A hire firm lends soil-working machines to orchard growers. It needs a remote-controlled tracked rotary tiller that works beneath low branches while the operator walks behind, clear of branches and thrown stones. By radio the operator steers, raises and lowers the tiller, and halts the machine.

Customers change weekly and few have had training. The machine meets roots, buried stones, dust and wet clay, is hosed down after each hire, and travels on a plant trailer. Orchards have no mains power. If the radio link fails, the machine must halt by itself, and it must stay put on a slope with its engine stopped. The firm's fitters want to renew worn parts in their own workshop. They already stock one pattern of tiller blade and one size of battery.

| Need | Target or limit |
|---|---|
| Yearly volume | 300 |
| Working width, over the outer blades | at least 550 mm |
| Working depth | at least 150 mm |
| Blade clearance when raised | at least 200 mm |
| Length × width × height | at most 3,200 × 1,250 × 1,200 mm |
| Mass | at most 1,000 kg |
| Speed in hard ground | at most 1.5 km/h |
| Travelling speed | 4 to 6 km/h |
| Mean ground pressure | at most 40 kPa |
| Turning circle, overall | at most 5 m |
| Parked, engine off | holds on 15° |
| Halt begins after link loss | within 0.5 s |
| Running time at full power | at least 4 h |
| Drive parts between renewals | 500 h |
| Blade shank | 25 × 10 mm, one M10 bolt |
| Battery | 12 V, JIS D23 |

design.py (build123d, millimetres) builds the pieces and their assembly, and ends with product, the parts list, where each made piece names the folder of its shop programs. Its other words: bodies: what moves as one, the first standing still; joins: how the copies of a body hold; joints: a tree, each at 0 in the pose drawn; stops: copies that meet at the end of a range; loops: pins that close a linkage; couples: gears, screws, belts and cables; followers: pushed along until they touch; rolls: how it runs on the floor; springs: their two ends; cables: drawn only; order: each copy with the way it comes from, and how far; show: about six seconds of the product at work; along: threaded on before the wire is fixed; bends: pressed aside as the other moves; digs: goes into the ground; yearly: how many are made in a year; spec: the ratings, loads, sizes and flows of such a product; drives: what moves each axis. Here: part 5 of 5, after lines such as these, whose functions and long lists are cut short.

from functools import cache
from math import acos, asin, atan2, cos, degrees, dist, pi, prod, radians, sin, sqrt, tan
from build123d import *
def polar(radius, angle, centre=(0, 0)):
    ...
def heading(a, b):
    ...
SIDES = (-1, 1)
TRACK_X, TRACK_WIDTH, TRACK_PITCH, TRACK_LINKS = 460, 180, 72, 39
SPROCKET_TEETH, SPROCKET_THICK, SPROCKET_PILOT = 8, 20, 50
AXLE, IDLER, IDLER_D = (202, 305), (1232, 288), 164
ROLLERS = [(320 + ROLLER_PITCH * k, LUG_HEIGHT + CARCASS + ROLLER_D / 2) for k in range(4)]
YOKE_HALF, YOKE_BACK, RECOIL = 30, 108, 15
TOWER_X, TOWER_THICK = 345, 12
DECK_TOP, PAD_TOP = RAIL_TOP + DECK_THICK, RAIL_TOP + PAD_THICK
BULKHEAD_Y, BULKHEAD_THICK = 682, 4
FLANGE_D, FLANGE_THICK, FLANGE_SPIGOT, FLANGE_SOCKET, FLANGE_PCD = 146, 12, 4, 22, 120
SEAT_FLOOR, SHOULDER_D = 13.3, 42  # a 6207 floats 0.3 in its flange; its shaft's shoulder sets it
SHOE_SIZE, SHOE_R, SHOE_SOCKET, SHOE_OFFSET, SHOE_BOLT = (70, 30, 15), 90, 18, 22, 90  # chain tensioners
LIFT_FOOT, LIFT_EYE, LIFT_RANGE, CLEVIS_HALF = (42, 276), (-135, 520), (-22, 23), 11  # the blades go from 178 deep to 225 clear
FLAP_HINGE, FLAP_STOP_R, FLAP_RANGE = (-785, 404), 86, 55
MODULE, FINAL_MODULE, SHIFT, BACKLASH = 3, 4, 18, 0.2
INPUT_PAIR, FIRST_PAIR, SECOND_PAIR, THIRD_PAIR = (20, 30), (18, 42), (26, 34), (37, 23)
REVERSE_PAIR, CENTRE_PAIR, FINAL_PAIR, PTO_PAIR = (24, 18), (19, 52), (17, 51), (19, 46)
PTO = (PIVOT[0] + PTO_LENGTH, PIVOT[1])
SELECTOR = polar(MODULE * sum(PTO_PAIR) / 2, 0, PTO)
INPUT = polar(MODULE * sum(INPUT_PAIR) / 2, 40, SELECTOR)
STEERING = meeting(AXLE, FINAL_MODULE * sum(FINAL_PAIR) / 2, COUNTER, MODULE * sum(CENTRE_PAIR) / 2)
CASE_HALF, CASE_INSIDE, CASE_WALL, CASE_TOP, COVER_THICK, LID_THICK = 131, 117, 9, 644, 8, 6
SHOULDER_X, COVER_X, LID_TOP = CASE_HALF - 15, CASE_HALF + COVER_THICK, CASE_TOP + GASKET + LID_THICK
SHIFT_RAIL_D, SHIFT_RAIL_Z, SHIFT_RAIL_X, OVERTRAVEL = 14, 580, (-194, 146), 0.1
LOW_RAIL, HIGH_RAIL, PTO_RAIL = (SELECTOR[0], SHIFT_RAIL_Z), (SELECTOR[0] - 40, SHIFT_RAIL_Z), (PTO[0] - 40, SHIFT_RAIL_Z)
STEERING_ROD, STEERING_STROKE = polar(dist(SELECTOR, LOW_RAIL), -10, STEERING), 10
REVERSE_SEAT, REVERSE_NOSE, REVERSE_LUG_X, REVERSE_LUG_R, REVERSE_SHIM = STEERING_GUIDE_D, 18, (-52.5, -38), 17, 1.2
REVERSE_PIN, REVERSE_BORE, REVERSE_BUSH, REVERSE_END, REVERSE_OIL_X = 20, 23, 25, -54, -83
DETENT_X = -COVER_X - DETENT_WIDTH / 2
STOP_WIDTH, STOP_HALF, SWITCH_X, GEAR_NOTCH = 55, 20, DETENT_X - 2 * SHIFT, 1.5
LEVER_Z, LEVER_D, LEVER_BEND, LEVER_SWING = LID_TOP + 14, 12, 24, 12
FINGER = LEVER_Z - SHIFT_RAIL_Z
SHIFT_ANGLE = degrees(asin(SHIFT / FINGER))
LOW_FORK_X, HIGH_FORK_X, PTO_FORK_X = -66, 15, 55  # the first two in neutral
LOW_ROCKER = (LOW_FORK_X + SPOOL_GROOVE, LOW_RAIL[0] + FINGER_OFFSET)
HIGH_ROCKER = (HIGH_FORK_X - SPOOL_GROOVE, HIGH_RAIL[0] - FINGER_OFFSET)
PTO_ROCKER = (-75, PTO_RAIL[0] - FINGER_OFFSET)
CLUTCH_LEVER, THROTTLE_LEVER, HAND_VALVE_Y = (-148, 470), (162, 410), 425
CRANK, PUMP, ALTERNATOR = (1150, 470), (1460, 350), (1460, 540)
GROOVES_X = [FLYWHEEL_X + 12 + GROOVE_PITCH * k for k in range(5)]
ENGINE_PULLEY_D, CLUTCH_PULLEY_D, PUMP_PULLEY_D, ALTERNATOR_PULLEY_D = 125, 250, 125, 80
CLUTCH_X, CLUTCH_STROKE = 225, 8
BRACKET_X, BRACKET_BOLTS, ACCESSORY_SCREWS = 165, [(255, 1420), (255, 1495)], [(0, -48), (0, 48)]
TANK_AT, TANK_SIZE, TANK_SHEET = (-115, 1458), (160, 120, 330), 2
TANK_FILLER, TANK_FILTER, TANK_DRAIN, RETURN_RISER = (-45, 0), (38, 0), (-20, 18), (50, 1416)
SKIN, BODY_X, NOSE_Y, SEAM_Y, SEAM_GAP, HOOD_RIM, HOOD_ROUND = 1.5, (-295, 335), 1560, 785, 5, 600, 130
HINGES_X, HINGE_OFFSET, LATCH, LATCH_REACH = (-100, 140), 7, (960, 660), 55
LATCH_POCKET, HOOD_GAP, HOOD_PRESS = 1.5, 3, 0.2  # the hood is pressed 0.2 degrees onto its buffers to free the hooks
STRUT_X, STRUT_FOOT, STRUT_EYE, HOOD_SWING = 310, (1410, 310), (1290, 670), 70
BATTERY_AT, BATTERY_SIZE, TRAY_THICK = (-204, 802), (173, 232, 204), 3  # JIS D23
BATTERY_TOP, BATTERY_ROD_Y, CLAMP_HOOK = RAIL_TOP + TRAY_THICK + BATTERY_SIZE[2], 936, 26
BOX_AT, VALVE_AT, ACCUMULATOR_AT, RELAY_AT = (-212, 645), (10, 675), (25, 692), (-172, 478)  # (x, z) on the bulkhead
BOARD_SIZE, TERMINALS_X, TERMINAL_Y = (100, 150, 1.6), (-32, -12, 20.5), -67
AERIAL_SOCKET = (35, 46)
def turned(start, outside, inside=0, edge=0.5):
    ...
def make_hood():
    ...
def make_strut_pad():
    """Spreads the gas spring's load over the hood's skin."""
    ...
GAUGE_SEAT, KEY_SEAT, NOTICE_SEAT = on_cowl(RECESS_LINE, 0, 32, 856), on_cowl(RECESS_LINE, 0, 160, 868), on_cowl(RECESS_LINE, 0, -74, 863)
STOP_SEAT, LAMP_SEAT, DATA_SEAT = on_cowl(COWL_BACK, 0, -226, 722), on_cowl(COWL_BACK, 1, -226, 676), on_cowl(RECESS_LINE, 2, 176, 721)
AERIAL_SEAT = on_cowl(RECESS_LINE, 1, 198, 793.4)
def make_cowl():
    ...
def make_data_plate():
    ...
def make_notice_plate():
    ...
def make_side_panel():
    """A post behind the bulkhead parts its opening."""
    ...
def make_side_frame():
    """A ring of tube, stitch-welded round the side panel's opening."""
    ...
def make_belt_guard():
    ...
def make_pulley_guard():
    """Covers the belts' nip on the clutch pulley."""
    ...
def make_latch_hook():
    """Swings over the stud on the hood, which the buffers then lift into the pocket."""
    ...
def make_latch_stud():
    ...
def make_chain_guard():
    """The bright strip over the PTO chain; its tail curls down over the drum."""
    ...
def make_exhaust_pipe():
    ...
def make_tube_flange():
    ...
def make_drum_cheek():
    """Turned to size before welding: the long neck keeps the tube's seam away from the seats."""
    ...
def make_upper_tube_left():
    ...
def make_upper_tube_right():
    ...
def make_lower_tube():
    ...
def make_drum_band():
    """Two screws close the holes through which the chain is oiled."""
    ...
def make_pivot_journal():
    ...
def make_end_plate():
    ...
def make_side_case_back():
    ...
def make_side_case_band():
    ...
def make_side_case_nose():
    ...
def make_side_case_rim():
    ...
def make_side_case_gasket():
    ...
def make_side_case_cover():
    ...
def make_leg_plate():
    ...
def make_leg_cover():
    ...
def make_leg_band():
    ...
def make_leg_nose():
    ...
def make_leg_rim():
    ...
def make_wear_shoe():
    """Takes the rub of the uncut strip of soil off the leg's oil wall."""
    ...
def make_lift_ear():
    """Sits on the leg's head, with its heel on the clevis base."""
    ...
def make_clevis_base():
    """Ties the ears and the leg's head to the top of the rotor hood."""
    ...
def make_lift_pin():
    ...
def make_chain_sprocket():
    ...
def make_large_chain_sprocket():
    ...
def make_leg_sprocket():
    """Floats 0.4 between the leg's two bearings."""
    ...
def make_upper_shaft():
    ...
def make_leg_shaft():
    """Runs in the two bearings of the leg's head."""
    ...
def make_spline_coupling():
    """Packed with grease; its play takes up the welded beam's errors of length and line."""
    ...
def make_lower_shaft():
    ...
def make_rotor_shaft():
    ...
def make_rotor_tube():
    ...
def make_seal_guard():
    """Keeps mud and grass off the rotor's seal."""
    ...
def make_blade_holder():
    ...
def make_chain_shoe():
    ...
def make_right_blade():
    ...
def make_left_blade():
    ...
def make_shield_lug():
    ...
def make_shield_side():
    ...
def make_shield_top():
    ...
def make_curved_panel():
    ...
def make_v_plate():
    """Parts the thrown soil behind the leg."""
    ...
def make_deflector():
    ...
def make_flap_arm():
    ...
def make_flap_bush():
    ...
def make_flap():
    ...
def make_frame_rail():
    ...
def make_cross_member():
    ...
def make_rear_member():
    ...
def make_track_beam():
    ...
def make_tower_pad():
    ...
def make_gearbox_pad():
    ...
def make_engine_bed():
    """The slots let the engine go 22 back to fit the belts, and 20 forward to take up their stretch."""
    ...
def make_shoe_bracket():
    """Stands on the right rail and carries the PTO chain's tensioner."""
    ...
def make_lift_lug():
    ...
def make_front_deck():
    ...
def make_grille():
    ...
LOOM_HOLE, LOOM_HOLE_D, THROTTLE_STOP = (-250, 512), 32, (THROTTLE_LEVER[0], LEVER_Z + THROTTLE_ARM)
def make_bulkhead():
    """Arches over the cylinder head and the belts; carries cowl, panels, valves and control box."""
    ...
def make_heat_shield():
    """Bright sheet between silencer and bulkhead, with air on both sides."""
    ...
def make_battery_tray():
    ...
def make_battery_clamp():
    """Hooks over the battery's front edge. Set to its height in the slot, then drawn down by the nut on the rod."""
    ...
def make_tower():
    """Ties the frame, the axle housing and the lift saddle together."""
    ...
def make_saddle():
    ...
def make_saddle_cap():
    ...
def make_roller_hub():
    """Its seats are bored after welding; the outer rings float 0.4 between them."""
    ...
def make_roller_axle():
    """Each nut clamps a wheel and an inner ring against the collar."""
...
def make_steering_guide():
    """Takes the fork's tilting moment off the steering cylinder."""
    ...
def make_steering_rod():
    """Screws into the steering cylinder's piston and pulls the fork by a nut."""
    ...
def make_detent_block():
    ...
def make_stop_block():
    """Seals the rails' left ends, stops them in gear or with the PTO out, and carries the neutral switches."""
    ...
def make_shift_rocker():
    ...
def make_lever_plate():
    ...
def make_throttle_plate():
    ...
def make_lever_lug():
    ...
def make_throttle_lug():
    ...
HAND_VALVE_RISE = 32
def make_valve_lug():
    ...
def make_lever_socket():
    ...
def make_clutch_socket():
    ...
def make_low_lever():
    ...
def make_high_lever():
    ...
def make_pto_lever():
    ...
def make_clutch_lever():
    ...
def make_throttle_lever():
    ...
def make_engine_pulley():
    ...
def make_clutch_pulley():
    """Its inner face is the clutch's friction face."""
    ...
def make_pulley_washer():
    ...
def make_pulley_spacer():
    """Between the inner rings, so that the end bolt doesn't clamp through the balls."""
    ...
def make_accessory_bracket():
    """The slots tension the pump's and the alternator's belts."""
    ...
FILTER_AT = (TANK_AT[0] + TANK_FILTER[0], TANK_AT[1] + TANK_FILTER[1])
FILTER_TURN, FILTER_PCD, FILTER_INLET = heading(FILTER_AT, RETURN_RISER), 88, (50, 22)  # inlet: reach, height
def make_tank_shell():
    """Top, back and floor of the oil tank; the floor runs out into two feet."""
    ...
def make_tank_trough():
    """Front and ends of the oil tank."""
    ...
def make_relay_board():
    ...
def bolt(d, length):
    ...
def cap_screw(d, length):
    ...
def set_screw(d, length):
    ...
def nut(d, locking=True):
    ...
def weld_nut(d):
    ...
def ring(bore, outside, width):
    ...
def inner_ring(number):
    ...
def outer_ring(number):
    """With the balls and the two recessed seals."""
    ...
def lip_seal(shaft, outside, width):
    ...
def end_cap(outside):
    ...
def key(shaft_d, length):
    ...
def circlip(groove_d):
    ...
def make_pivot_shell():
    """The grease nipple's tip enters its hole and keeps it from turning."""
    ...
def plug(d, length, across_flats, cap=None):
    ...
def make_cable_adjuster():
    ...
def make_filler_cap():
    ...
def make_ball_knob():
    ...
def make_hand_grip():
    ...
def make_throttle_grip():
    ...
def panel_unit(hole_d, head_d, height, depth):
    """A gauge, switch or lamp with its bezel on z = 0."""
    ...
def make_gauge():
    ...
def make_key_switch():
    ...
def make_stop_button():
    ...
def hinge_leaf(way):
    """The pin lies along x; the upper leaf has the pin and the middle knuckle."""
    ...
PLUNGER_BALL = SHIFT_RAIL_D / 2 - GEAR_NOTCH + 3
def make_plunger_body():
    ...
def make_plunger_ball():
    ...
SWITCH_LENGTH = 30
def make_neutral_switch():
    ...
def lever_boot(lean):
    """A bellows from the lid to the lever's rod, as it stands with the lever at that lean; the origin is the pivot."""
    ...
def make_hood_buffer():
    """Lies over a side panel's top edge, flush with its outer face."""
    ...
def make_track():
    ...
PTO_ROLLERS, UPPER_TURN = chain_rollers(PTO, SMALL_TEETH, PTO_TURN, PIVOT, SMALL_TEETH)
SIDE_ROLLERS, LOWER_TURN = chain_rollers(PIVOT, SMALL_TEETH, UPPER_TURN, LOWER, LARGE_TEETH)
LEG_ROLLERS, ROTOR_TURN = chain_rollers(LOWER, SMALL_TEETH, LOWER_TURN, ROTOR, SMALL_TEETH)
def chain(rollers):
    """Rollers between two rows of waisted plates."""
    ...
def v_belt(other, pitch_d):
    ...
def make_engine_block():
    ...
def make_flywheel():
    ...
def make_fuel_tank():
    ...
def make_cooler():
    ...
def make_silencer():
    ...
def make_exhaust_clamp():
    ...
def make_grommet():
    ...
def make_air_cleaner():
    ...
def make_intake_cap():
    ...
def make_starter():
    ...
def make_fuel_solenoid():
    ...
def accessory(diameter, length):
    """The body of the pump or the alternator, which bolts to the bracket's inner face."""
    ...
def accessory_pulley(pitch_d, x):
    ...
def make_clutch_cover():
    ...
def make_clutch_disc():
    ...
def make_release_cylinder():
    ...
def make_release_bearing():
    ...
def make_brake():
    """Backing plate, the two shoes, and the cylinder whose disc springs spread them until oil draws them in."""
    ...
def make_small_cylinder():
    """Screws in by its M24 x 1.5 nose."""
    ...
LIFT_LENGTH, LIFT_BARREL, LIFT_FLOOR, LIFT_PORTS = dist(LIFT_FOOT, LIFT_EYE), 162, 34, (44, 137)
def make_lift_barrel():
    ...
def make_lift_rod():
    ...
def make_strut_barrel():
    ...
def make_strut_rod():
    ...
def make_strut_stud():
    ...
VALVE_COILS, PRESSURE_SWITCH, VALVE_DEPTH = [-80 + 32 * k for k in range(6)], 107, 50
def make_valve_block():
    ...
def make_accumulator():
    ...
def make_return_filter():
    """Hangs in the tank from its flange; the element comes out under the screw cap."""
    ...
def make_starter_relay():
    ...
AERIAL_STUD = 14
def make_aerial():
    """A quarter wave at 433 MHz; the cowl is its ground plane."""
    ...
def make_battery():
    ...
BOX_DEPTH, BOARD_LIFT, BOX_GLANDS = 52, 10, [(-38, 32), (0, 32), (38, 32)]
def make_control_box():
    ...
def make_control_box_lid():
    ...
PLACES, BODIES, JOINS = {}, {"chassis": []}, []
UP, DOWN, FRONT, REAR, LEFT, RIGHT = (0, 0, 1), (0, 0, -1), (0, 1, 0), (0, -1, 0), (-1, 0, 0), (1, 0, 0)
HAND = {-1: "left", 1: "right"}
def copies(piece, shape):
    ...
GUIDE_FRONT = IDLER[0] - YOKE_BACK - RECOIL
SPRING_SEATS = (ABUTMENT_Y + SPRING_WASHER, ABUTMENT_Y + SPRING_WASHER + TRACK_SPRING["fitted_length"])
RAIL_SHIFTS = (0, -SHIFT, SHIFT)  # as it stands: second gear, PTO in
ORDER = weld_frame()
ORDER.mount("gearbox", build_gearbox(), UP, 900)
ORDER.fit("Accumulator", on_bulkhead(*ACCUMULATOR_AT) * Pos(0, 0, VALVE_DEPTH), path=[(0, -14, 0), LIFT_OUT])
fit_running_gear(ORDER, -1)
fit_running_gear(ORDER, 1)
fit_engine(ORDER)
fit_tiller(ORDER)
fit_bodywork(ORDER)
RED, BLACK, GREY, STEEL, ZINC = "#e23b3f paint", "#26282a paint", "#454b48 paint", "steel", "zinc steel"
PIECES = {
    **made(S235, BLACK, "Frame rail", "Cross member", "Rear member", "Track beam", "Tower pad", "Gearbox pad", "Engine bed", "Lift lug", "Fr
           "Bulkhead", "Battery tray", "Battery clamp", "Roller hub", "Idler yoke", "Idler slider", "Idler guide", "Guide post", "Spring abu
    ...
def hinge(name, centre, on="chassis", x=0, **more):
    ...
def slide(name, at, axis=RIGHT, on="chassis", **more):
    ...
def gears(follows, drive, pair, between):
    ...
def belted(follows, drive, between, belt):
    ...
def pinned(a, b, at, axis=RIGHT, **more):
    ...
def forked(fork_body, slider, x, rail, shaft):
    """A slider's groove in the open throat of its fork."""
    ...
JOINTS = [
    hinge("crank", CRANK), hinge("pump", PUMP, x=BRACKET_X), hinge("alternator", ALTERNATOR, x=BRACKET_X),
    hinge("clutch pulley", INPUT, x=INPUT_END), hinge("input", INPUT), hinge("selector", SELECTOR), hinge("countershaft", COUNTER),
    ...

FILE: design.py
COUPLES = [  # for second gear with clutch, PTO and both steering dogs in; each of these can be opened
    belted("clutch pulley", "crank", ["Clutch pulley-1", "Engine pulley-1"], "Drive belt-1"),
    belted("pump", "crank", ["Pump pulley-1", "Engine pulley-1"], "Pump belt-1"),
    belted("alternator", "crank", ["Alternator pulley-1", "Engine pulley-1"], "Alternator belt-1"),
    {"follows": "input", "drive": "clutch pulley", "ratio": 1, "between": ["Clutch disc-1", "Clutch pulley-1"], "friction": True},  # a plate clutch pressed by its cover's spring
    gears("selector", "input", INPUT_PAIR, ["Input wheel-1", "Input pinion-1"]),
    gears("countershaft", "selector", SECOND_PAIR, ["Second wheel-1", "High slider-1"]),
    gears("reverse idler", "countershaft", (FIRST_PAIR[1], REVERSE_PAIR[1]), ["Reverse idler-1", "First wheel-1"]),
    gears("steering shaft", "countershaft", CENTRE_PAIR, ["Centre wheel-1", "Centre pinion-1"]),
    gears("pto wheel", "selector", PTO_PAIR, ["PTO wheel-1", "PTO pinion-1"]),
    {"follows": "pto", "drive": "pto wheel", "ratio": 1, "between": ["Dog sleeve-1", "PTO wheel-1"]},
    belted("upper shaft", "pto", ["Chain sprocket-2", "Chain sprocket-1"], "PTO chain-1"),
    belted("lower shaft", "upper shaft", ["Large chain sprocket-1", "Chain sprocket-3"], "Side chain-1"),
    belted("rotor", "lower shaft", ["Leg sprocket-2", "Leg sprocket-1"], "Leg chain-1"),
]
LOOPS = [
    pinned("lift rod", "tiller", (0, *LIFT_EYE)),
    pinned("strut rod", "hood", (STRUT_X, *STRUT_EYE)),
    forked("low rail", "low slider", LOW_FORK_X, LOW_RAIL, SELECTOR),
    forked("high rail", "high slider", HIGH_FORK_X - SHIFT, HIGH_RAIL, SELECTOR),
    forked("pto rail", "dog sleeve", PTO_FORK_X, PTO_RAIL, PTO),
]
FOLLOWERS = [{"joint": "hand valve", "between": ["Hand valve plunger-1", "Lever plate-1"], "toward": -1},
             {"joint": "diaphragm", "between": ["Clutch diaphragm-1", "Release bearing-1"], "toward": -1},
             {"joint": "interlock", "between": ["Interlock pin-1", "Shift rail-1", "Shift rail-2"], "pushed": True}]
STOPS = [{"joint": "flap", "at": at, "between": ["Flap arm-1", "Flap bush-2"]} for at in (0, FLAP_RANGE)]
STOPS += [{"joint": lever, "at": at, "between": [plate, "Gearbox lid-1"]}
          for lever, plate in (("clutch lever", "Lever plate-1"), ("throttle", "Throttle plate-1")) for at in (0, LEVER_SWING)]
SPRINGS = []
DRIVES = [  # at 2200 rpm the engine turns the rotor at 260 rpm, and the sprockets at 38, 68 or 144 rpm, or at 29 in reverse
    {"joint": "crank", "by": ["Engine block-1", "Flywheel-1"], "rated": 64, "peak": 70, "speed": 13200},
    {"joint": "lift", "by": ["Lift barrel-1", "Lift rod-1"], "rated": 2000, "peak": 2250, "speed": 15, "brake": True},  # held by a load check valve
    {"joint": "clutch", "by": ["Release cylinder-1", "Release bearing-1"], "rated": 2000, "peak": 2500, "speed": 30},
]

for k, (name, rail, (x, y), travel) in enumerate((("low", LOW_RAIL, LOW_ROCKER, (-SHIFT_ANGLE, SHIFT_ANGLE)), ("high", HIGH_RAIL, HIGH_ROCKER, (-2 * SHIFT_ANGLE, 0)),
                                                 ("pto", PTO_RAIL, PTO_ROCKER, (0, SHIFT_ANGLE)))):
    finger_x, finger_z = polar(FINGER, -90 - SHIFT_ANGLE * (name == "high"), (x, LEVER_Z))
    interlocked = {"after": {"high lever": -SHIFT_ANGLE}} if name == "low" else {}
    JOINTS += [hinge(f"{name} lever", (y, LEVER_Z), x=x, axis=FRONT, range=travel, holds_by=[f"Plunger ball-{k + 1}", f"Shift rail-{k + 1}"], **interlocked),
               slide(f"{name} rail", (0, *rail)), slide(f"{name} detent", (DETENT_X, rail[0], rail[1] + PLUNGER_BALL), UP, range=(0, 2)),
               slide(f"{name} switch", (SWITCH_X, rail[0], rail[1] - PLUNGER_BALL), DOWN, range=(0, 2) if RAIL_SHIFTS[k] else (-GEAR_NOTCH, 2 - GEAR_NOTCH))]
    STOPS += [{"joint": f"{name} lever", "at": at, "between": [f"Shift rail-{k + 1}", stop]} for at, stop in zip(travel, (f"Rail thimble-{k + 1}", "Stop block-1"))]
    LOOPS.append(pinned(f"{name} rail", f"{name} lever", (finger_x, y, finger_z), FRONT, type="slot", along=UP))
    FOLLOWERS += [{"joint": f"{name} {joint}", "between": [f"{ball}-{k + 1}", f"Shift rail-{k + 1}"], "toward": -1}
                  for joint, ball in (("detent", "Plunger ball"), ("switch", "Neutral switch ball"))]

for n, side in enumerate(SIDES, 1):
    hand, out, x = HAND[side], (side, 0, 0), side * TRACK_X
    JOINTS += [hinge(f"{hand} sprocket", AXLE, x=side * TOWER_X), *(hinge(f"{hand} roller {k + 1}", centre, x=x) for k, centre in enumerate(ROLLERS)),
               slide(f"{hand} tensioner", (x, GUIDE_FRONT, IDLER[1]), REAR, range=(0, RECOIL)), hinge(f"{hand} idler", IDLER, f"{hand} tensioner", x),
               slide(f"{hand} steering", (side * CASE_HALF, *STEERING_ROD), out, range=(0, STEERING_STROKE)),
               slide(f"{hand} dogs", (side * STEERING_FORK_X, *STEERING), out, "steering shaft"),  # once out, the pinion also runs free
               hinge(f"{hand} latch", LATCH, x=BODY_X[side > 0], axis=RIGHT, range=(0, 340), after={"hood": -HOOD_PRESS},
                     holds_by=[f"Wave washer M6-{n}", f"Latch hook-{n}"])]
    COUPLES.append(gears(f"{hand} sprocket", "steering shaft", FINAL_PAIR, [f"Final wheel-{n}", f"Steering pinion-{n}"]))
    COUPLES.append(belted(f"{hand} idler", f"{hand} sprocket", [f"Idler-{n}", f"Track sprocket-{n}"], f"Track-{n}"))
    COUPLES += [belted(f"{hand} roller {k + 1}", f"{hand} sprocket", [f"Roller wheel-{8 * n - 7 + 2 * k}", f"Track sprocket-{n}"], f"Track-{n}") for k in range(len(ROLLERS))]
    LOOPS.append(forked(f"{hand} steering", f"{hand} dogs", side * STEERING_FORK_X, STEERING_ROD, STEERING))
    STOPS += [{"joint": f"{hand} tensioner", "at": 0, "between": [f"Bolt M16x280-{n}", f"Spring abutment-{n}"]},
              {"joint": f"{hand} tensioner", "at": RECOIL, "between": [f"Idler yoke-{n}", f"Idler guide-{n}"]}]
    SPRINGS += [{"copy": f"Steering spring-{n}", "from": [f"{hand} dogs", (side * 73, *STEERING)], "to": ["steering shaft", (side * (SHOULDER_X - 3), *STEERING)]},
                {"copy": f"Track spring-{n}", "from": ["chassis", (x, SPRING_SEATS[0], IDLER[1])], "to": [f"{hand} tensioner", (x, SPRING_SEATS[1], IDLER[1])]}]
    DRIVES.append({"joint": f"{hand} steering", "by": [f"Steering cylinder-{n}", f"Steering piston-{n}"], "rated": 2700, "peak": 3300, "speed": 40})  # 553 mm2 at 5 to 6 MPa

SECOND_GEAR = CLUTCH_PULLEY_D / ENGINE_PULLEY_D * prod(driven / driver for driver, driven in (INPUT_PAIR, SECOND_PAIR, CENTRE_PAIR, FINAL_PAIR))


def running(turns, seconds, moves):
    return {"move": {"crank": 360 * turns, "roll": round(turns / SECOND_GEAR * SPROCKET_TEETH * TRACK_PITCH), **moves}, "seconds": seconds, "steady": True}


SHOW = [
    running(10, 1.2, {"throttle": LEVER_SWING, "lift": -16, "flap": 29}),
    running(28, 2, {"flap": 32}),
    running(48, 2.6, {"lift": LIFT_RANGE[1], "flap": 0}),
    {"move": {"left steering": STEERING_STROKE}, "seconds": 0.3},
    {"move": {"left steering": 0, "right steering": STEERING_STROKE}, "seconds": 0.3},
    {"move": {"right steering": 0, "throttle": 0, "clutch lever": LEVER_SWING, "clutch": CLUTCH_STROKE}, "seconds": 0.5},
]


# ---------------------------------------------------------------- cables and hoses

def cable(d, finish, line, start="chassis", end="chassis"):
    """Straight runs joined by bends of three and a half diameters."""
    points = [Vector(p) for p in line]
    ways = [(b - a).normalized() for a, b in zip(points, points[1:])]
    through = [(start, points[0], ways[0])]
    for corner, before, after in zip(points[1:], ways, ways[1:]):
        setback = 3.5 * d * tan(radians(before.get_angle(after) / 2))
        through += [("chassis", corner - before * setback, before), ("chassis", corner + after * setback, after)]
    through.append((end, points[-1], ways[-1]))
    return {"d": d, "finish": finish, "through": [[body, [round(v, 2) for v in at], [round(v, 4) for v in way]] for body, at, way in through]}


def on_seat(seat, x, y, depth):
    return tuple(seat.from_local_coords((x, y, -depth)))


HOSE, LIVE, LOOM = "black rubber", "red plastic", "black plastic"
VALVE_Y, VALVE_REAR, VALVE_Z, DROP_Y, UNDER_ENGINE = BULKHEAD_Y - VALVE_DEPTH / 2, BULKHEAD_Y - VALVE_DEPTH, VALVE_AT[1], 546, 210
NIPPLE_X, RETURN_Z = TANK_AT[0] + TANK_SIZE[0] / 2 + 28, DECK_TOP + TANK_SIZE[2] + TANK_SHEET + FILTER_INLET[1]
POST_X, POST_Z, MINUS_Y, PLUS_Y = BATTERY_AT[0] - 55, BATTERY_TOP + 14, BATTERY_AT[1] - 85, BATTERY_AT[1] + 85
GLAND_Y, TERMINAL_Z = BULKHEAD_Y - BOX_GLANDS[0][1], BOX_AT[1] + TERMINAL_Y
SUPPLY_X, ENGINE_LOOM_X, VALVE_LOOM_X = (BOX_AT[0] + x for x, _ in BOX_GLANDS)
BOARD_FACE, COIL_TOP = BULKHEAD_Y - BOARD_LIFT - BOARD_SIZE[2], VALVE_Z + 90


def from_board(k, x, y=GLAND_Y):
    """From the mouth of terminal J1, J2 or J3 down into a gland."""
    return [(BOX_AT[0] + TERMINALS_X[k] + (y - GLAND_Y), BOARD_FACE - 5, TERMINAL_Z), (x, y, TERMINAL_Z - 8)]


# Oil, 9 l/min: tank, pump, valve block, return filter, tank. The unloader lets it circle at no pressure, except to lift (16 MPa at most)
#   or to recharge the accumulator, which the pressure switch keeps at 5 to 6 MPa behind a reducing and a check valve.
# The drive line runs from the accumulator through the DRIVE seat valve, open only while its coil is live, and the clutch lever's hand valve.
#   Under pressure it holds both brakes off, and pilots the clutch valve to drain the release cylinder: the machine drives.
#   Drained (halt by radio, lost link, stop button, broken wire or lever pulled), springs apply both brakes, and the clutch valve falls back
#   and opens the clutch from the accumulator (4 of its 48 cm3), so the flywheel runs down alone. Parked, the brakes stay on in any gear.
# A steering valve feeds its cylinder from the drive line to pull the dogs, and drains that side's brake through a throttle.
CABLES = [
    cable(14, HOSE, [(NIPPLE_X, *PUMP), (BRACKET_X - 100, *PUMP)]),
    cable(14, HOSE, [(116, PUMP[0], PUMP[1] - 41), (116, PUMP[0], UNDER_ENGINE), (116, VALVE_Y, UNDER_ENGINE), (116, VALVE_Y, VALVE_Z - 35)]),
    cable(14, HOSE, [(95, VALVE_Y, VALVE_Z - 35), (95, VALVE_Y, UNDER_ENGINE), (95, 1250, UNDER_ENGINE), (RETURN_RISER[0], 1320, UNDER_ENGINE),
                     (*RETURN_RISER, UNDER_ENGINE), (*RETURN_RISER, RETURN_Z), (*polar(FILTER_INLET[0], FILTER_TURN, FILTER_AT), RETURN_Z)]),
    cable(8, HOSE, [(128, VALVE_Y, 655), (165, VALVE_Y, 655), (165, VALVE_Y, INPUT[1]), (165, INPUT[0] + 33, INPUT[1])]),
    *(cable(6, HOSE, [(*point, LEVER_Z + HAND_VALVE_RISE) for point in ((CLUTCH_LEVER[0] + 20, y), (x, y), (x, VALVE_REAR))]) for x, y in ((-102, 400), (-94, 386), (-86, 372))),
]
for x, z, along in zip((-20, -42), (195, 215), LIFT_PORTS):
    port = polar(along, heading(LIFT_FOOT, LIFT_EYE), LIFT_FOOT)
    CABLES.append(cable(11, HOSE, [(x, VALVE_REAR, VALVE_Z), (x, DROP_Y, VALVE_Z), (x, DROP_Y, z), (-157, DROP_Y, z), (-157, 200, z), (-157, 120, z + 75),
                                   (-157, *port), (-42, *port)], end="lift barrel"))
for side in SIDES:
    (y, z), x, rim_x = STEERING_ROD, side * (COVER_X + 46), side * (TOWER_X + TOWER_THICK + 4.5)
    CABLES += [cable(8, HOSE, [(side * 70, VALVE_REAR, VALVE_Z), (side * 70, DROP_Y, VALVE_Z), (side * 70, DROP_Y, z), (x, DROP_Y, z), (x, y + 20, z)]),
               cable(5, ZINC, [(side * 84, VALVE_REAR, VALVE_Z), (side * 84, DROP_Y, VALVE_Z), (side * 84, DROP_Y, z + 30), (rim_x, DROP_Y, z + 30),
                               (rim_x, y - 60, AXLE[1]), (rim_x, AXLE[0] + FLANGE_D / 2, AXLE[1])])]

# The throttle's Bowden cable, to the governor
CABLES.append(cable(5, LOOM, [(THROTTLE_STOP[0], THROTTLE_LEVER[1] + 14, THROTTLE_STOP[1]), (THROTTLE_STOP[0], 710, THROTTLE_STOP[1]), (185, 740, 755),
                              (185, 900, 672), (185, 1032, 672), (60, 1032, 672), (60, 1032, 640)], start="throttle"))

# Rail 30: battery, 12 V 60 Ah, charged by the 25 A alternator. 250 A to the starter by 25 mm2; the engine is the return.
# Rail 15: from rail 30 through the 30 A terminal fuse and the key switch, by 4 mm2. It feeds the gauge (0.2 A, with a two-core lead
#   to the engine's temperature and oil pressure senders) and the charge lamp (0.2 A, returning through the alternator's D+).
# Rail RUN: from rail 15 through the stop button to the relay board's J1 and its 15 A fuse, 13 A at most; J1's other pole goes to the battery's minus.
#   The receiver, with a coaxial lead from J4 to the aerial, works relays K1 to K8 through transistors; its bought handset is no part of the machine.
#   J2: the fuel solenoid (K1, 1 A, live to run) and, through the three neutral switches in series, the starter relay's coil (K2, 0.2 A).
#   That relay feeds the starter's solenoid (35 A to pull, 10 A to hold) from the terminal fuse, so it cranks only in neutral with the PTO out.
#   J3, by the valve loom: lift up, lift down, DRIVE, left, right and unloader coils (K3 to K8, 1.8 A each), and the pressure switch's input.
#   The stop button drops them all: clutch open, brakes on, fuel off, and the load check valve holds the tiller.
KEY_IN, KEY_OUT, KEY_AUX = on_seat(KEY_SEAT, 0, -11.2, 23), on_seat(KEY_SEAT, 0, -11.2, 14), on_seat(KEY_SEAT, -11.2, 0, 16)
STOP_IN, STOP_OUT, STOP_AUX = on_seat(STOP_SEAT, 6, 0, 40), on_seat(STOP_SEAT, -6, 0, 40), on_seat(STOP_SEAT, 11.2, 0, 22)
GAUGE_IN, GAUGE_SENSE = on_seat(GAUGE_SEAT, 24, 10.8, 16), on_seat(GAUGE_SEAT, -26.2, 0, 16)
LAMP_IN, LAMP_OUT = on_seat(LAMP_SEAT, 6.2, 0, 20), on_seat(LAMP_SEAT, 0, 0, 25)
AERIAL_IN, COAX_X, COAX_Z = on_seat(AERIAL_SEAT, 0, 0, AERIAL_STUD), BOX_AT[0] + AERIAL_SOCKET[0], BOX_AT[1] + AERIAL_SOCKET[1]
RELAY_SIDE, RELAY_Z, SWITCH_Z = RELAY_AT[0] + 15, RELAY_AT[1] - 28, SHIFT_RAIL_Z - STOP_HALF - SWITCH_LENGTH


def from_switch(rail, pole):
    return [(SWITCH_X, rail[0] + 4 * pole, z) for z in (SWITCH_Z, SWITCH_Z - 22)]


CABLES += [
    cable(10, LIVE, [(POST_X, PLUS_Y + 8.5, POST_Z), (POST_X, 953, POST_Z), (POST_X, 953, 322), (-80, 932, 322)]),
    cable(10, LOOM, [(POST_X + 8.5, MINUS_Y, POST_Z), (-112, MINUS_Y, POST_Z)]),
    cable(6, LIVE, [(85, ALTERNATOR[0], ALTERNATOR[1] + 60), (85, ALTERNATOR[0], 655), (-200, 1390, 655), (-200, 1040, 655), (-200, 1000, 600), (-200, PLUS_Y, 600),
                    (-200, PLUS_Y, POST_Z), (POST_X + 8.5, PLUS_Y, POST_Z)]),
    cable(4, LIVE, [(POST_X, PLUS_Y - 8.5, POST_Z), (POST_X, 850, POST_Z), (-258, 760, 512), (-258, 610, 512), (-258, 610, 800), (-200, 660, 812), (KEY_IN[0], 660, 812), KEY_IN]),
    cable(4, LIVE, [KEY_OUT, (KEY_OUT[0], 612, 775), (STOP_IN[0], 590, 775), (STOP_IN[0], 300, STOP_IN[2] - 15), STOP_IN]),
    cable(4, LIVE, [STOP_OUT, (STOP_OUT[0], 300, STOP_OUT[2] - 15), (STOP_OUT[0], 590, 700), (SUPPLY_X, 600, 522), (SUPPLY_X - 3, GLAND_Y - 3, 522), *from_board(0, SUPPLY_X - 3, GLAND_Y - 3)[::-1]]),
    cable(4, LOOM, [*from_board(0, SUPPLY_X + 3, GLAND_Y + 3), (SUPPLY_X + 3, GLAND_Y + 3, 521), (POST_X + 4, MINUS_Y, 521), (POST_X + 4, MINUS_Y, POST_Z + 7)]),
    cable(2.5, LIVE, [KEY_AUX, GAUGE_IN]),
    cable(2.5, LIVE, [STOP_AUX, (STOP_AUX[0] + 12, *STOP_AUX[1:]), (STOP_AUX[0] + 12, *LAMP_IN[1:]), LAMP_IN]),
    cable(2.5, LOOM, [LAMP_OUT, (LAMP_OUT[0], 570, LAMP_OUT[2]), (-251, 585, 503), (-251, 700, 503), (-235, 740, 540), (-210, 1000, 600), (-210, 1040, 655), (-210, 1400, 655),
                      (85, ALTERNATOR[0] + 12, 655), (85, ALTERNATOR[0] + 12, ALTERNATOR[1] + 59)]),
    cable(4, LOOM, [GAUGE_SENSE, (-128, *GAUGE_SENSE[1:]), (-128, 640, 530), (-128, 760, 530), (-112, 760, 530)]),
    cable(5, LOOM, [*from_board(1, ENGINE_LOOM_X), (ENGINE_LOOM_X, GLAND_Y, 512), (-243, 660, 512), (-243, 720, 512), (-265, 960, 540), (-265, 1072, 540)]),
    cable(2.5, LIVE, [*from_board(1, ENGINE_LOOM_X + 3, GLAND_Y - 3), (ENGINE_LOOM_X + 3, GLAND_Y - 3, 495), (ENGINE_LOOM_X + 3, PTO_RAIL[0] - 4, 495), *from_switch(PTO_RAIL, -1)[::-1]]),
    *(cable(2.5, LIVE, [*from_switch(a, 1), *from_switch(b, -1)[::-1]]) for a, b in ((PTO_RAIL, HIGH_RAIL), (HIGH_RAIL, LOW_RAIL))),
    cable(2.5, LIVE, [*from_switch(LOW_RAIL, 1), (RELAY_AT[0], 600, RELAY_Z), (RELAY_AT[0], BULKHEAD_Y - 30, RELAY_Z)]),
    cable(2.5, LOOM, [(RELAY_SIDE, 675, RELAY_Z - 7), (-112, 675, RELAY_Z - 7)]),
    cable(4, LIVE, [(RELAY_SIDE, 660, RELAY_Z + 7), (-141, 660, RELAY_Z + 7), (-141, 660, 495), (-141, 800, 495), (POST_X, PLUS_Y, 495), (POST_X, PLUS_Y, POST_Z + 7)]),
    cable(4, LIVE, [(RELAY_SIDE, 675, RELAY_Z + 7), (-132, 675, RELAY_Z + 7), (-132, 675, 495), (-132, 810, 495), (-111, 838, 495), (-111, 838, 325), (-10, 838, 325)]),
    cable(1.8, LOOM, [(COAX_X, BOARD_FACE - 1, COAX_Z), (COAX_X, GLAND_Y, COAX_Z), (COAX_X, GLAND_Y, 795), (AERIAL_IN[0], GLAND_Y, 795), (AERIAL_IN[0], 590, 760),
                      (*AERIAL_IN[:2], 760), AERIAL_IN]),
    cable(5.5, LOOM, [*from_board(2, VALVE_LOOM_X), (VALVE_LOOM_X, GLAND_Y, 515), (-138, 612, 515), (-138, 612, COIL_TOP + 14), (-100, VALVE_Y, COIL_TOP + 14),
                      (VALVE_AT[0] + PRESSURE_SWITCH, VALVE_Y, COIL_TOP + 14)]),
    *(cable(4, LOOM, [(VALVE_AT[0] + x, VALVE_Y, COIL_TOP + 14), (VALVE_AT[0] + x, VALVE_Y, COIL_TOP)]) for x in (*VALVE_COILS, PRESSURE_SWITCH)),
]

if __name__ == "__main__":
    assembly = Compound(children=[
        *copies("Frame rail", make_frame_rail()),  # Frame rail
        *copies("Cross member", make_cross_member()),  # Cross member
        *copies("Rear member", make_rear_member()),  # Rear member
        *copies("Track beam", make_track_beam()),  # Track beam
        *copies("Tower pad", make_tower_pad()),  # Tower pad
        *copies("Gearbox pad", make_gearbox_pad()),  # Gearbox pad
        *copies("Engine bed", make_engine_bed()),  # Engine bed
        *copies("Lift lug", make_lift_lug()),  # Lift lug
        *copies("Front deck", make_front_deck()),  # Front deck
        *copies("Grille", make_grille()),  # Grille
        *copies("Bulkhead", make_bulkhead()),  # Bulkhead
        *copies("Battery tray", make_battery_tray()),  # Battery tray
        *copies("Battery clamp", make_battery_clamp()),  # Battery clamp
        *copies("Roller hub", make_roller_hub()),  # Roller hub
        *copies("Idler yoke", make_idler_yoke()),  # Idler yoke
        *copies("Idler slider", make_idler_slider()),  # Idler slider
        *copies("Idler guide", make_idler_guide()),  # Idler guide
        *copies("Guide post", make_guide_post()),  # Guide post
        *copies("Spring abutment", make_spring_abutment()),  # Spring abutment
        *copies("Abutment gusset", make_abutment_gusset()),  # Abutment gusset
        *copies("Accessory bracket", make_accessory_bracket()),  # Accessory bracket
        *copies("Tank shell", make_tank_shell()),  # Tank shell
        *copies("Tank trough", make_tank_trough()),  # Tank trough
        *copies("Shift rocker", make_shift_rocker()),  # Shift rocker
        *copies("Lever plate", make_lever_plate()),  # Lever plate
        *copies("Throttle plate", make_throttle_plate()),  # Throttle plate
        *copies("Lever socket", make_lever_socket()),  # Lever socket
        *copies("Clutch socket", make_clutch_socket()),  # Clutch socket
        *copies("Pulley guard", make_pulley_guard()),  # Pulley guard
        *copies("Low lever", make_low_lever()),  # Low lever
        *copies("High lever", make_high_lever()),  # High lever
        *copies("PTO lever", make_pto_lever()),  # PTO lever
        *copies("Throttle lever", make_throttle_lever()),  # Throttle lever
        *copies("Clutch lever", make_clutch_lever()),  # Clutch lever
        *copies("Tower", make_tower()),  # Tower
        *copies("Saddle", make_saddle()),  # Saddle
        *copies("Saddle cap", make_saddle_cap()),  # Saddle cap
        *copies("Axle tube", make_axle_tube()),  # Axle tube
        *copies("Left cover", make_left_cover()),  # Left cover
        *copies("Right cover", make_right_cover()),  # Right cover
        *copies("Cover foot", make_cover_foot()),  # Cover foot
        *copies("Gearbox lid", make_gearbox_lid()),  # Gearbox lid
        *copies("Lever lug", make_lever_lug()),  # Lever lug
        *copies("Throttle lug", make_throttle_lug()),  # Throttle lug
        *copies("Valve lug", make_valve_lug()),  # Valve lug
        *copies("Tube flange", make_tube_flange()),  # Tube flange
        *copies("Drum cheek", make_drum_cheek()),  # Drum cheek
        *copies("Upper tube left", make_upper_tube_left()),  # Upper tube left
        *copies("Upper tube right", make_upper_tube_right()),  # Upper tube right
        *copies("Lower tube", make_lower_tube()),  # Lower tube
        *copies("Pivot journal", make_pivot_journal()),  # Pivot journal
        *copies("Lift ear", make_lift_ear()),  # Lift ear
        *copies("Clevis base", make_clevis_base()),  # Clevis base
        *copies("Drum band", make_drum_band()),  # Drum band
        *copies("End plate", make_end_plate()),  # End plate
        *copies("Side case back", make_side_case_back()),  # Side case back
        *copies("Side case band", make_side_case_band()),  # Side case band
        *copies("Side case rim", make_side_case_rim()),  # Side case rim
        *copies("Side case cover", make_side_case_cover()),  # Side case cover
        *copies("Leg plate", make_leg_plate()),  # Leg plate
        *copies("Leg band", make_leg_band()),  # Leg band
        *copies("Shield lug", make_shield_lug()),  # Shield lug
        *copies("Shield side", make_shield_side()),  # Shield side
        *copies("Shield top", make_shield_top()),  # Shield top
        *copies("Curved panel", make_curved_panel()),  # Curved panel
        *copies("V plate", make_v_plate()),  # V plate
        *copies("Deflector", make_deflector()),  # Deflector
        *copies("Flap arm", make_flap_arm()),  # Flap arm
        *copies("Flap", make_flap()),  # Flap
        *copies("Latch hook", make_latch_hook()),  # Latch hook
        *copies("Strut pad", make_strut_pad()),  # Strut pad
        *copies("Rotor tube", make_rotor_tube()),  # Rotor tube
        *copies("Seal guard", make_seal_guard()),  # Seal guard
        *copies("Blade holder", make_blade_holder()),  # Blade holder
        *copies("Hood", make_hood()),  # Hood
        *copies("Cowl", make_cowl()),  # Cowl
        *copies("Side panel", make_side_panel()),  # Side panel
        *copies("Side frame", make_side_frame()),  # Side frame
        *copies("Belt guard", make_belt_guard()),  # Belt guard
        *copies("Chain guard", make_chain_guard()),  # Chain guard
        *copies("Latch stud", make_latch_stud()),  # Latch stud
        *copies("Flap bush", make_flap_bush()),  # Flap bush
        *copies("Idler spacer", make_idler_spacer()),  # Idler spacer
        *copies("Spring washer", make_spring_washer()),  # Spring washer
        *copies("Axle washer", make_axle_washer()),  # Axle washer
        *copies("Pulley washer", make_pulley_washer()),  # Pulley washer
        *copies("Detent block", make_detent_block()),  # Detent block
        *copies("Axle spacer", make_axle_spacer()),  # Axle spacer
        *copies("Counter spacer", make_counter_spacer()),  # Counter spacer
        *copies("Spring seat", make_spring_seat()),  # Spring seat
        *copies("Short fork", make_short_fork()),  # Short fork
        *copies("Long fork", make_long_fork()),  # Long fork
        *copies("Steering fork", make_steering_fork()),  # Steering fork
        *copies("Fork spool", make_fork_spool()),  # Fork spool
        *copies("Roller axle", make_roller_axle()),  # Roller axle
        *copies("Idler axle", make_idler_axle()),  # Idler axle
        *copies("Lift pin", make_lift_pin()),  # Lift pin
        *copies("Thrust ring", make_thrust_ring()),  # Thrust ring
        *copies("Shift rail", make_shift_rail()),  # Shift rail
        *copies("Steering guide", make_steering_guide()),  # Steering guide
        *copies("Chain sprocket", make_chain_sprocket()),  # Chain sprocket
        *copies("Large chain sprocket", make_large_chain_sprocket()),  # Large chain sprocket
        *copies("Track sprocket", make_track_sprocket()),  # Track sprocket
        *copies("Upper shaft", make_upper_shaft()),  # Upper shaft
        *copies("Rotor shaft", make_rotor_shaft()),  # Rotor shaft
        *copies("Half axle", make_half_axle()),  # Half axle
        *copies("Input shaft", make_input_shaft()),  # Input shaft
        *copies("Selector shaft", make_selector_shaft()),  # Selector shaft
        *copies("Countershaft", make_countershaft()),  # Countershaft
        *copies("Steering shaft", make_steering_shaft()),  # Steering shaft
        *copies("PTO shaft", make_pto_shaft()),  # PTO shaft
        *copies("Reverse pin", make_reverse_pin()),  # Reverse pin
        *copies("Steering rod", make_steering_rod()),  # Steering rod
        *copies("Interlock pin", make_interlock_pin()),  # Interlock pin
        *copies("Lower shaft", make_lower_shaft()),  # Lower shaft
        *copies("Leg shaft", make_leg_shaft()),  # Leg shaft
        *copies("Spline coupling", make_spline_coupling()),  # Spline coupling
        *copies("Right blade", make_right_blade()),  # Right blade
        *copies("Left blade", make_left_blade()),  # Left blade
        *copies("Input pinion", make_input_pinion()),  # Input pinion
        *copies("Input wheel", make_input_wheel()),  # Input wheel
        *copies("PTO pinion", make_pto_pinion()),  # PTO pinion
        *copies("PTO wheel", make_pto_wheel()),  # PTO wheel
        *copies("Dog sleeve", make_dog_sleeve()),  # Dog sleeve
        *copies("Low slider", make_low_slider()),  # Low slider
        *copies("High slider", make_high_slider()),  # High slider
        *copies("First wheel", make_first_wheel()),  # First wheel
        *copies("Second wheel", make_second_wheel()),  # Second wheel
        *copies("Third wheel", make_third_wheel()),  # Third wheel
        *copies("Centre pinion", make_centre_pinion()),  # Centre pinion
        *copies("Reverse idler", make_reverse_idler()),  # Reverse idler
        *copies("Centre wheel", make_centre_wheel()),  # Centre wheel
        *copies("Steering pinion", make_steering_pinion()),  # Steering pinion
        *copies("Final wheel", make_final_wheel()),  # Final wheel
        *copies("Roller wheel", make_roller_wheel()),  # Roller wheel
        *copies("Idler", make_idler()),  # Idler
        *copies("Brake drum", make_brake_drum()),  # Brake drum
        *copies("Engine pulley", make_engine_pulley()),  # Engine pulley

        *copies("Clutch pulley", make_clutch_pulley()),  # Clutch pulley
        *copies("Gear case", make_gear_case()),  # Gear case
        *copies("Steering spring", make_steering_spring()),  # Steering spring
        *copies("Track spring", make_track_spring()),  # Track spring
        *copies("Side case gasket", make_side_case_gasket()),  # Side case gasket
        *copies("Lid gasket", make_lid_gasket()),  # Lid gasket
        *copies("Exhaust pipe", make_exhaust_pipe()),  # Exhaust pipe
        *copies("Data plate", make_data_plate()),  # Data plate
        *copies("Notice plate", make_notice_plate()),  # Notice plate
        *copies("Shoe bracket", make_shoe_bracket()),  # Shoe bracket
        *copies("Chain shoe", make_chain_shoe()),  # Chain shoe
        *copies("Side case nose", make_side_case_nose()),  # Side case nose
        *copies("Leg nose", make_leg_nose()),  # Leg nose
        *copies("Leg rim", make_leg_rim()),  # Leg rim
        *copies("Leg cover", make_leg_cover()),  # Leg cover
        *copies("Wear shoe", make_wear_shoe()),  # Wear shoe
        *copies("Leg sprocket", make_leg_sprocket()),  # Leg sprocket
        *copies("Rail thimble", make_rail_thimble()),  # Rail thimble
        *copies("Stop block", make_stop_block()),  # Stop block
        *copies("Distance sleeve", make_distance_sleeve()),  # Distance sleeve
        *copies("Steering sleeve", make_steering_sleeve()),  # Steering sleeve
        *copies("Pulley spacer", make_pulley_spacer()),  # Pulley spacer
        *copies("Heat shield", make_heat_shield()),  # Heat shield
        *copies("Relay board", make_relay_board()),  # Relay board
        *copies("Weld nut M6", weld_nut(6)),  # Weld nut M6
        *copies("Weld nut M10", weld_nut(10)),  # Weld nut M10
        *copies("Weld nut M8", weld_nut(8)),  # Weld nut M8
        *copies("Bolt M8x16", bolt(8, 16)),  # Bolt M8x16
        *copies("Bolt M6x12", bolt(6, 12)),  # Bolt M6x12
        *copies("Cap screw M3x8", cap_screw(3, 8)),  # Cap screw M3x8
        *copies("Cap screw M4x12", cap_screw(4, 12)),  # Cap screw M4x12
        *copies("Seal 35x62", lip_seal(35, 62, 8)),  # Seal 35x62
        *copies("Bearing 6207 outer", outer_ring(6207)),  # Bearing 6207 outer
        *copies("Bearing 6207 inner", inner_ring(6207)),  # Bearing 6207 inner
        *copies("Bolt M10x25", bolt(10, 25)),  # Bolt M10x25
        *copies("Bolt M12x25", bolt(12, 25)),  # Bolt M12x25
        *copies("Bearing 6205 outer", outer_ring(6205)),  # Bearing 6205 outer
        *copies("Bearing 6205 inner", inner_ring(6205)),  # Bearing 6205 inner
        *copies("Nut M10", nut(10, locking=False)),  # Nut M10
        *copies("Set screw M8x12", set_screw(8, 12)),  # Set screw M8x12
        *copies("Key 8x180", key(30, 180)),  # Key 8x180
        *copies("Bearing 6306 outer", outer_ring(6306)),  # Bearing 6306 outer
        *copies("Bearing 6306 inner", inner_ring(6306)),  # Bearing 6306 inner
        *copies("Bearing 6307 outer", outer_ring(6307)),  # Bearing 6307 outer
        *copies("Bearing 6307 inner", inner_ring(6307)),  # Bearing 6307 inner
        *copies("Set screw M8x10", set_screw(8, 10)),  # Set screw M8x10
        *copies("Key 8x80", key(30, 80)),  # Key 8x80
        *copies("Bolt M8x20", bolt(8, 20)),  # Bolt M8x20
        *copies("Seal 30x50", lip_seal(30, 50, 7)),  # Seal 30x50
        *copies("Seal 35x50", lip_seal(35, 50, 7)),  # Seal 35x50
        *copies("Cap screw M6x16", cap_screw(6, 16)),  # Cap screw M6x16
        *copies("Bolt M10x35", bolt(10, 35)),  # Bolt M10x35
        *copies("Lock nut M10", nut(10)),  # Lock nut M10
        *copies("Bolt M10x40", bolt(10, 40)),  # Bolt M10x40
        *copies("Bolt M6x16", bolt(6, 16)),  # Bolt M6x16
        *copies("Bolt M12x20", bolt(12, 20)),  # Bolt M12x20
        *copies("Bearing 6004 outer", outer_ring(6004)),  # Bearing 6004 outer
        *copies("Bearing 6004 inner", inner_ring(6004)),  # Bearing 6004 inner
        *copies("Seal 26x42", lip_seal(26, 42, 7)),  # Seal 26x42
        *copies("Lock nut M16", nut(16)),  # Lock nut M16
        *copies("Bolt M12x100", bolt(12, 100)),  # Bolt M12x100
        *copies("Lock nut M12", nut(12)),  # Lock nut M12
        *copies("Bolt M16x35", bolt(16, 35)),  # Bolt M16x35
        *copies("Cap screw M10x30", cap_screw(10, 30)),  # Cap screw M10x30
        *copies("Lock nut M8", nut(8)),  # Lock nut M8
        *copies("End cap 72", end_cap(72)),  # End cap 72
        *copies("End cap 35", end_cap(35)),  # End cap 35
        *copies("Bolt M12x70", bolt(12, 70)),  # Bolt M12x70
        *copies("Bolt M12x35", bolt(12, 35)),  # Bolt M12x35
        *copies("Bolt M10x16", bolt(10, 16)),  # Bolt M10x16
        *copies("Wave washer M6", ring(6.4, 12, 0.5)),  # Wave washer M6
        *copies("Lock nut M6", nut(6)),  # Lock nut M6
        *copies("Bolt M8x10", bolt(8, 10)),  # Bolt M8x10
        *copies("Bolt M8x100", bolt(8, 100)),  # Bolt M8x100
        *copies("Bolt M10x90", bolt(10, SHOE_BOLT)),  # Bolt M10x90
        *copies("Bolt M16x280", bolt(16, 280)),  # Bolt M16x280
        *copies("Cap screw M8x20", cap_screw(8, 20)),  # Cap screw M8x20
        *copies("Rod M8x200", turned(-200, [(8, 0)])),  # Rod M8x200
        *copies("Dowel 6x20", turned(0, [(6, 20)])),  # Dowel 6x20
        *copies("Key 8x40", key(30, 40)),  # Key 8x40
        *copies("Seal 42x62", lip_seal(SHOULDER_D, 62, 8)),  # Seal 42x62
        *copies("Bearing 6205 2RS outer", outer_ring("6205 2RS")),  # Bearing 6205 2RS outer
        *copies("Bearing 6205 2RS inner", inner_ring("6205 2RS")),  # Bearing 6205 2RS inner
        *copies("Bearing NJ205 outer", outer_ring("NJ205")),  # Bearing NJ205 outer
        *copies("Bearing NJ205 inner", inner_ring("NJ205")),  # Bearing NJ205 inner
        *copies("Bearing NJ207 outer", outer_ring("NJ207")),  # Bearing NJ207 outer
        *copies("Bearing NJ207 inner", inner_ring("NJ207")),  # Bearing NJ207 inner
        *copies("Engine block", make_engine_block()),  # Engine block
        *copies("Flywheel", make_flywheel()),  # Flywheel
        *copies("Fuel tank", make_fuel_tank()),  # Fuel tank
        *copies("Cooler", make_cooler()),  # Cooler
        *copies("Silencer", make_silencer()),  # Silencer
        *copies("Starter", make_starter()),  # Starter
        *copies("Air cleaner", make_air_cleaner()),  # Air cleaner
        *copies("Fuel solenoid", make_fuel_solenoid()),  # Fuel solenoid
        *copies("Intake cap", make_intake_cap()),  # Intake cap
        *copies("Exhaust clamp", make_exhaust_clamp()),  # Exhaust clamp
        *copies("Grommet", make_grommet()),  # Grommet
        *copies("Pump", accessory(82, 100)),  # Pump
        *copies("Pump pulley", accessory_pulley(PUMP_PULLEY_D, GROOVES_X[0])),  # Pump pulley
        *copies("Alternator", accessory(120, 105)),  # Alternator
        *copies("Alternator pulley", accessory_pulley(ALTERNATOR_PULLEY_D, GROOVES_X[1])),  # Alternator pulley
        *copies("Clutch cover", make_clutch_cover()),  # Clutch cover
        *copies("Clutch diaphragm", ring(50, 110, 6)),  # Clutch diaphragm
        *copies("Clutch disc", make_clutch_disc()),  # Clutch disc
        *copies("Release cylinder", make_release_cylinder()),  # Release cylinder
        *copies("Release bearing", make_release_bearing()),  # Release bearing
        *copies("Brake", make_brake()),  # Brake
        *copies("Steering cylinder", make_small_cylinder()),  # Steering cylinder
        *copies("Steering piston", turned(-6, [(13.94, 35)], [(8, 12), (0, 35)])),  # Steering piston
        *copies("Hand valve", make_small_cylinder()),  # Hand valve
        *copies("Hand valve plunger", turned(0, [(13.94, 68)], edge=3.4)),  # Hand valve plunger
        *copies("Lift barrel", make_lift_barrel()),  # Lift barrel
        *copies("Lift rod", make_lift_rod()),  # Lift rod
        *copies("Valve block", make_valve_block()),  # Valve block
        *copies("Cable adjuster", make_cable_adjuster()),  # Cable adjuster
        *copies("Friction washer", ring(10.5, 26, 2)),  # Friction washer
        *copies("Disc spring pair", ring(10.2, 20, 2.3)),  # Disc spring pair
        *copies("Strut barrel", make_strut_barrel()),  # Strut barrel
        *copies("Strut rod", make_strut_rod()),  # Strut rod
        *copies("Strut stud", make_strut_stud()),  # Strut stud
        *copies("Filler cap", make_filler_cap()),  # Filler cap
        *copies("Weld nipple", turned(-TANK_SHEET, [(15.8, 0), (22, 8), (14, 28)], 10)),  # Weld nipple
        *copies("Breather", plug(20, 10, 27, (24, 30))),  # Breather
        *copies("Drain plug", plug(16, 12, 22)),  # Drain plug
        *copies("Grease nipple", plug(6, 10, 8, (6.5, 12))),  # Grease nipple
        *copies("Plunger body", make_plunger_body()),  # Plunger body
        *copies("Plunger ball", make_plunger_ball()),  # Plunger ball
        *copies("Circlip", circlip(28.6)),  # Circlip
        *copies("Axle circlip", circlip(33)),  # Axle circlip
        *copies("Pivot shell", make_pivot_shell()),  # Pivot shell
        *copies("Track", make_track()),  # Track
        *copies("Drive belt", v_belt(INPUT, CLUTCH_PULLEY_D)),  # Drive belt
        *copies("Pump belt", v_belt(PUMP, PUMP_PULLEY_D)),  # Pump belt
        *copies("Alternator belt", v_belt(ALTERNATOR, ALTERNATOR_PULLEY_D)),  # Alternator belt
        *copies("PTO chain", chain(PTO_ROLLERS)),  # PTO chain
        *copies("Side chain", chain(SIDE_ROLLERS)),  # Side chain
        *copies("Leg chain", chain(LEG_ROLLERS)),  # Leg chain
        *copies("Ball knob", make_ball_knob()),  # Ball knob
        *copies("Hand grip", make_hand_grip()),  # Hand grip
        *copies("Throttle grip", make_throttle_grip()),  # Throttle grip
        *copies("Hinge upper leaf", hinge_leaf(1)),  # Hinge upper leaf
        *copies("Hinge lower leaf", hinge_leaf(-1)),  # Hinge lower leaf
        *copies("Battery", make_battery()),  # Battery
        *copies("Control box", make_control_box()),  # Control box
        *copies("Control box lid", make_control_box_lid()),  # Control box lid
        *copies("Gauge", make_gauge()),  # Gauge
        *copies("Key switch", make_key_switch()),  # Key switch
        *copies("Stop button", make_stop_button()),  # Stop button
        *copies("Charge lamp", panel_unit(12, 24, 8, 25)),  # Charge lamp
        *copies("Aerial", make_aerial()),  # Aerial
        *copies("Starter relay", make_starter_relay()),  # Starter relay
        *copies("Neutral switch", make_neutral_switch()),  # Neutral switch
        *copies("Neutral switch ball", make_plunger_ball()),  # Neutral switch ball
        *copies("Accumulator", make_accumulator()),  # Accumulator
        *copies("Return filter", make_return_filter()),  # Return filter
        *copies("Reverse shim", turned(0, [(25, REVERSE_SHIM)], REVERSE_NOSE + 0.1, edge=0)),  # Reverse shim
        *copies("Reverse bush", turned(0, [(REVERSE_BORE, REVERSE_BUSH)], REVERSE_PIN, edge=0.3)),  # Reverse bush
        *copies("Hood buffer", make_hood_buffer()),  # Hood buffer
        *copies("Weld boss", turned(-TANK_SHEET, [(19.8, 0), (26, 12)], 16)),  # Weld boss
        *copies("Low lever boot", lever_boot(0)),  # Low lever boot
        *copies("High lever boot", lever_boot(SHIFT_ANGLE)),  # High lever boot
    ])

product = {
    "name": "Remote-controlled tracked rotary tiller",
    "yearly": 300,
    "pieces": PIECES,
    "bodies": BODIES,
    "joins": JOINS,
    "joints": JOINTS,
    "couples": COUPLES,
    "loops": LOOPS,
    "followers": FOLLOWERS,
    "bends": [*(["Lid gasket-1", f"Shift rocker-{n}"] for n in (1, 2, 3)), *([f"Hood buffer-{n}", "Hood-1"] for n in (1, 2)),
              *([f"{rod} boot-1", other] for n, rod in enumerate(("Low lever", "High lever"), 1) for other in (f"{rod}-1", f"Shift rocker-{n}"))],
    "stops": STOPS,
    "springs": SPRINGS,
    "drives": DRIVES,
    "cables": CABLES,
    "order": ORDER,
    "rolls": {"along": FRONT, "wheels": []},
    "digs": [name for name in BODIES["rotor"] if " blade" in name],
    "show": SHOW,
    "spec": {"grams": 880000, "size": [2830, 1110, None], "volts": 12,
             "flows": [{"of": "oil", "bar": 0.1, "in": [*polar(FILTER_INLET[0] - 3, FILTER_TURN, FILTER_AT), RETURN_Z], "out": [NIPPLE_X - 3, *PUMP], "bore": 9}]},
}
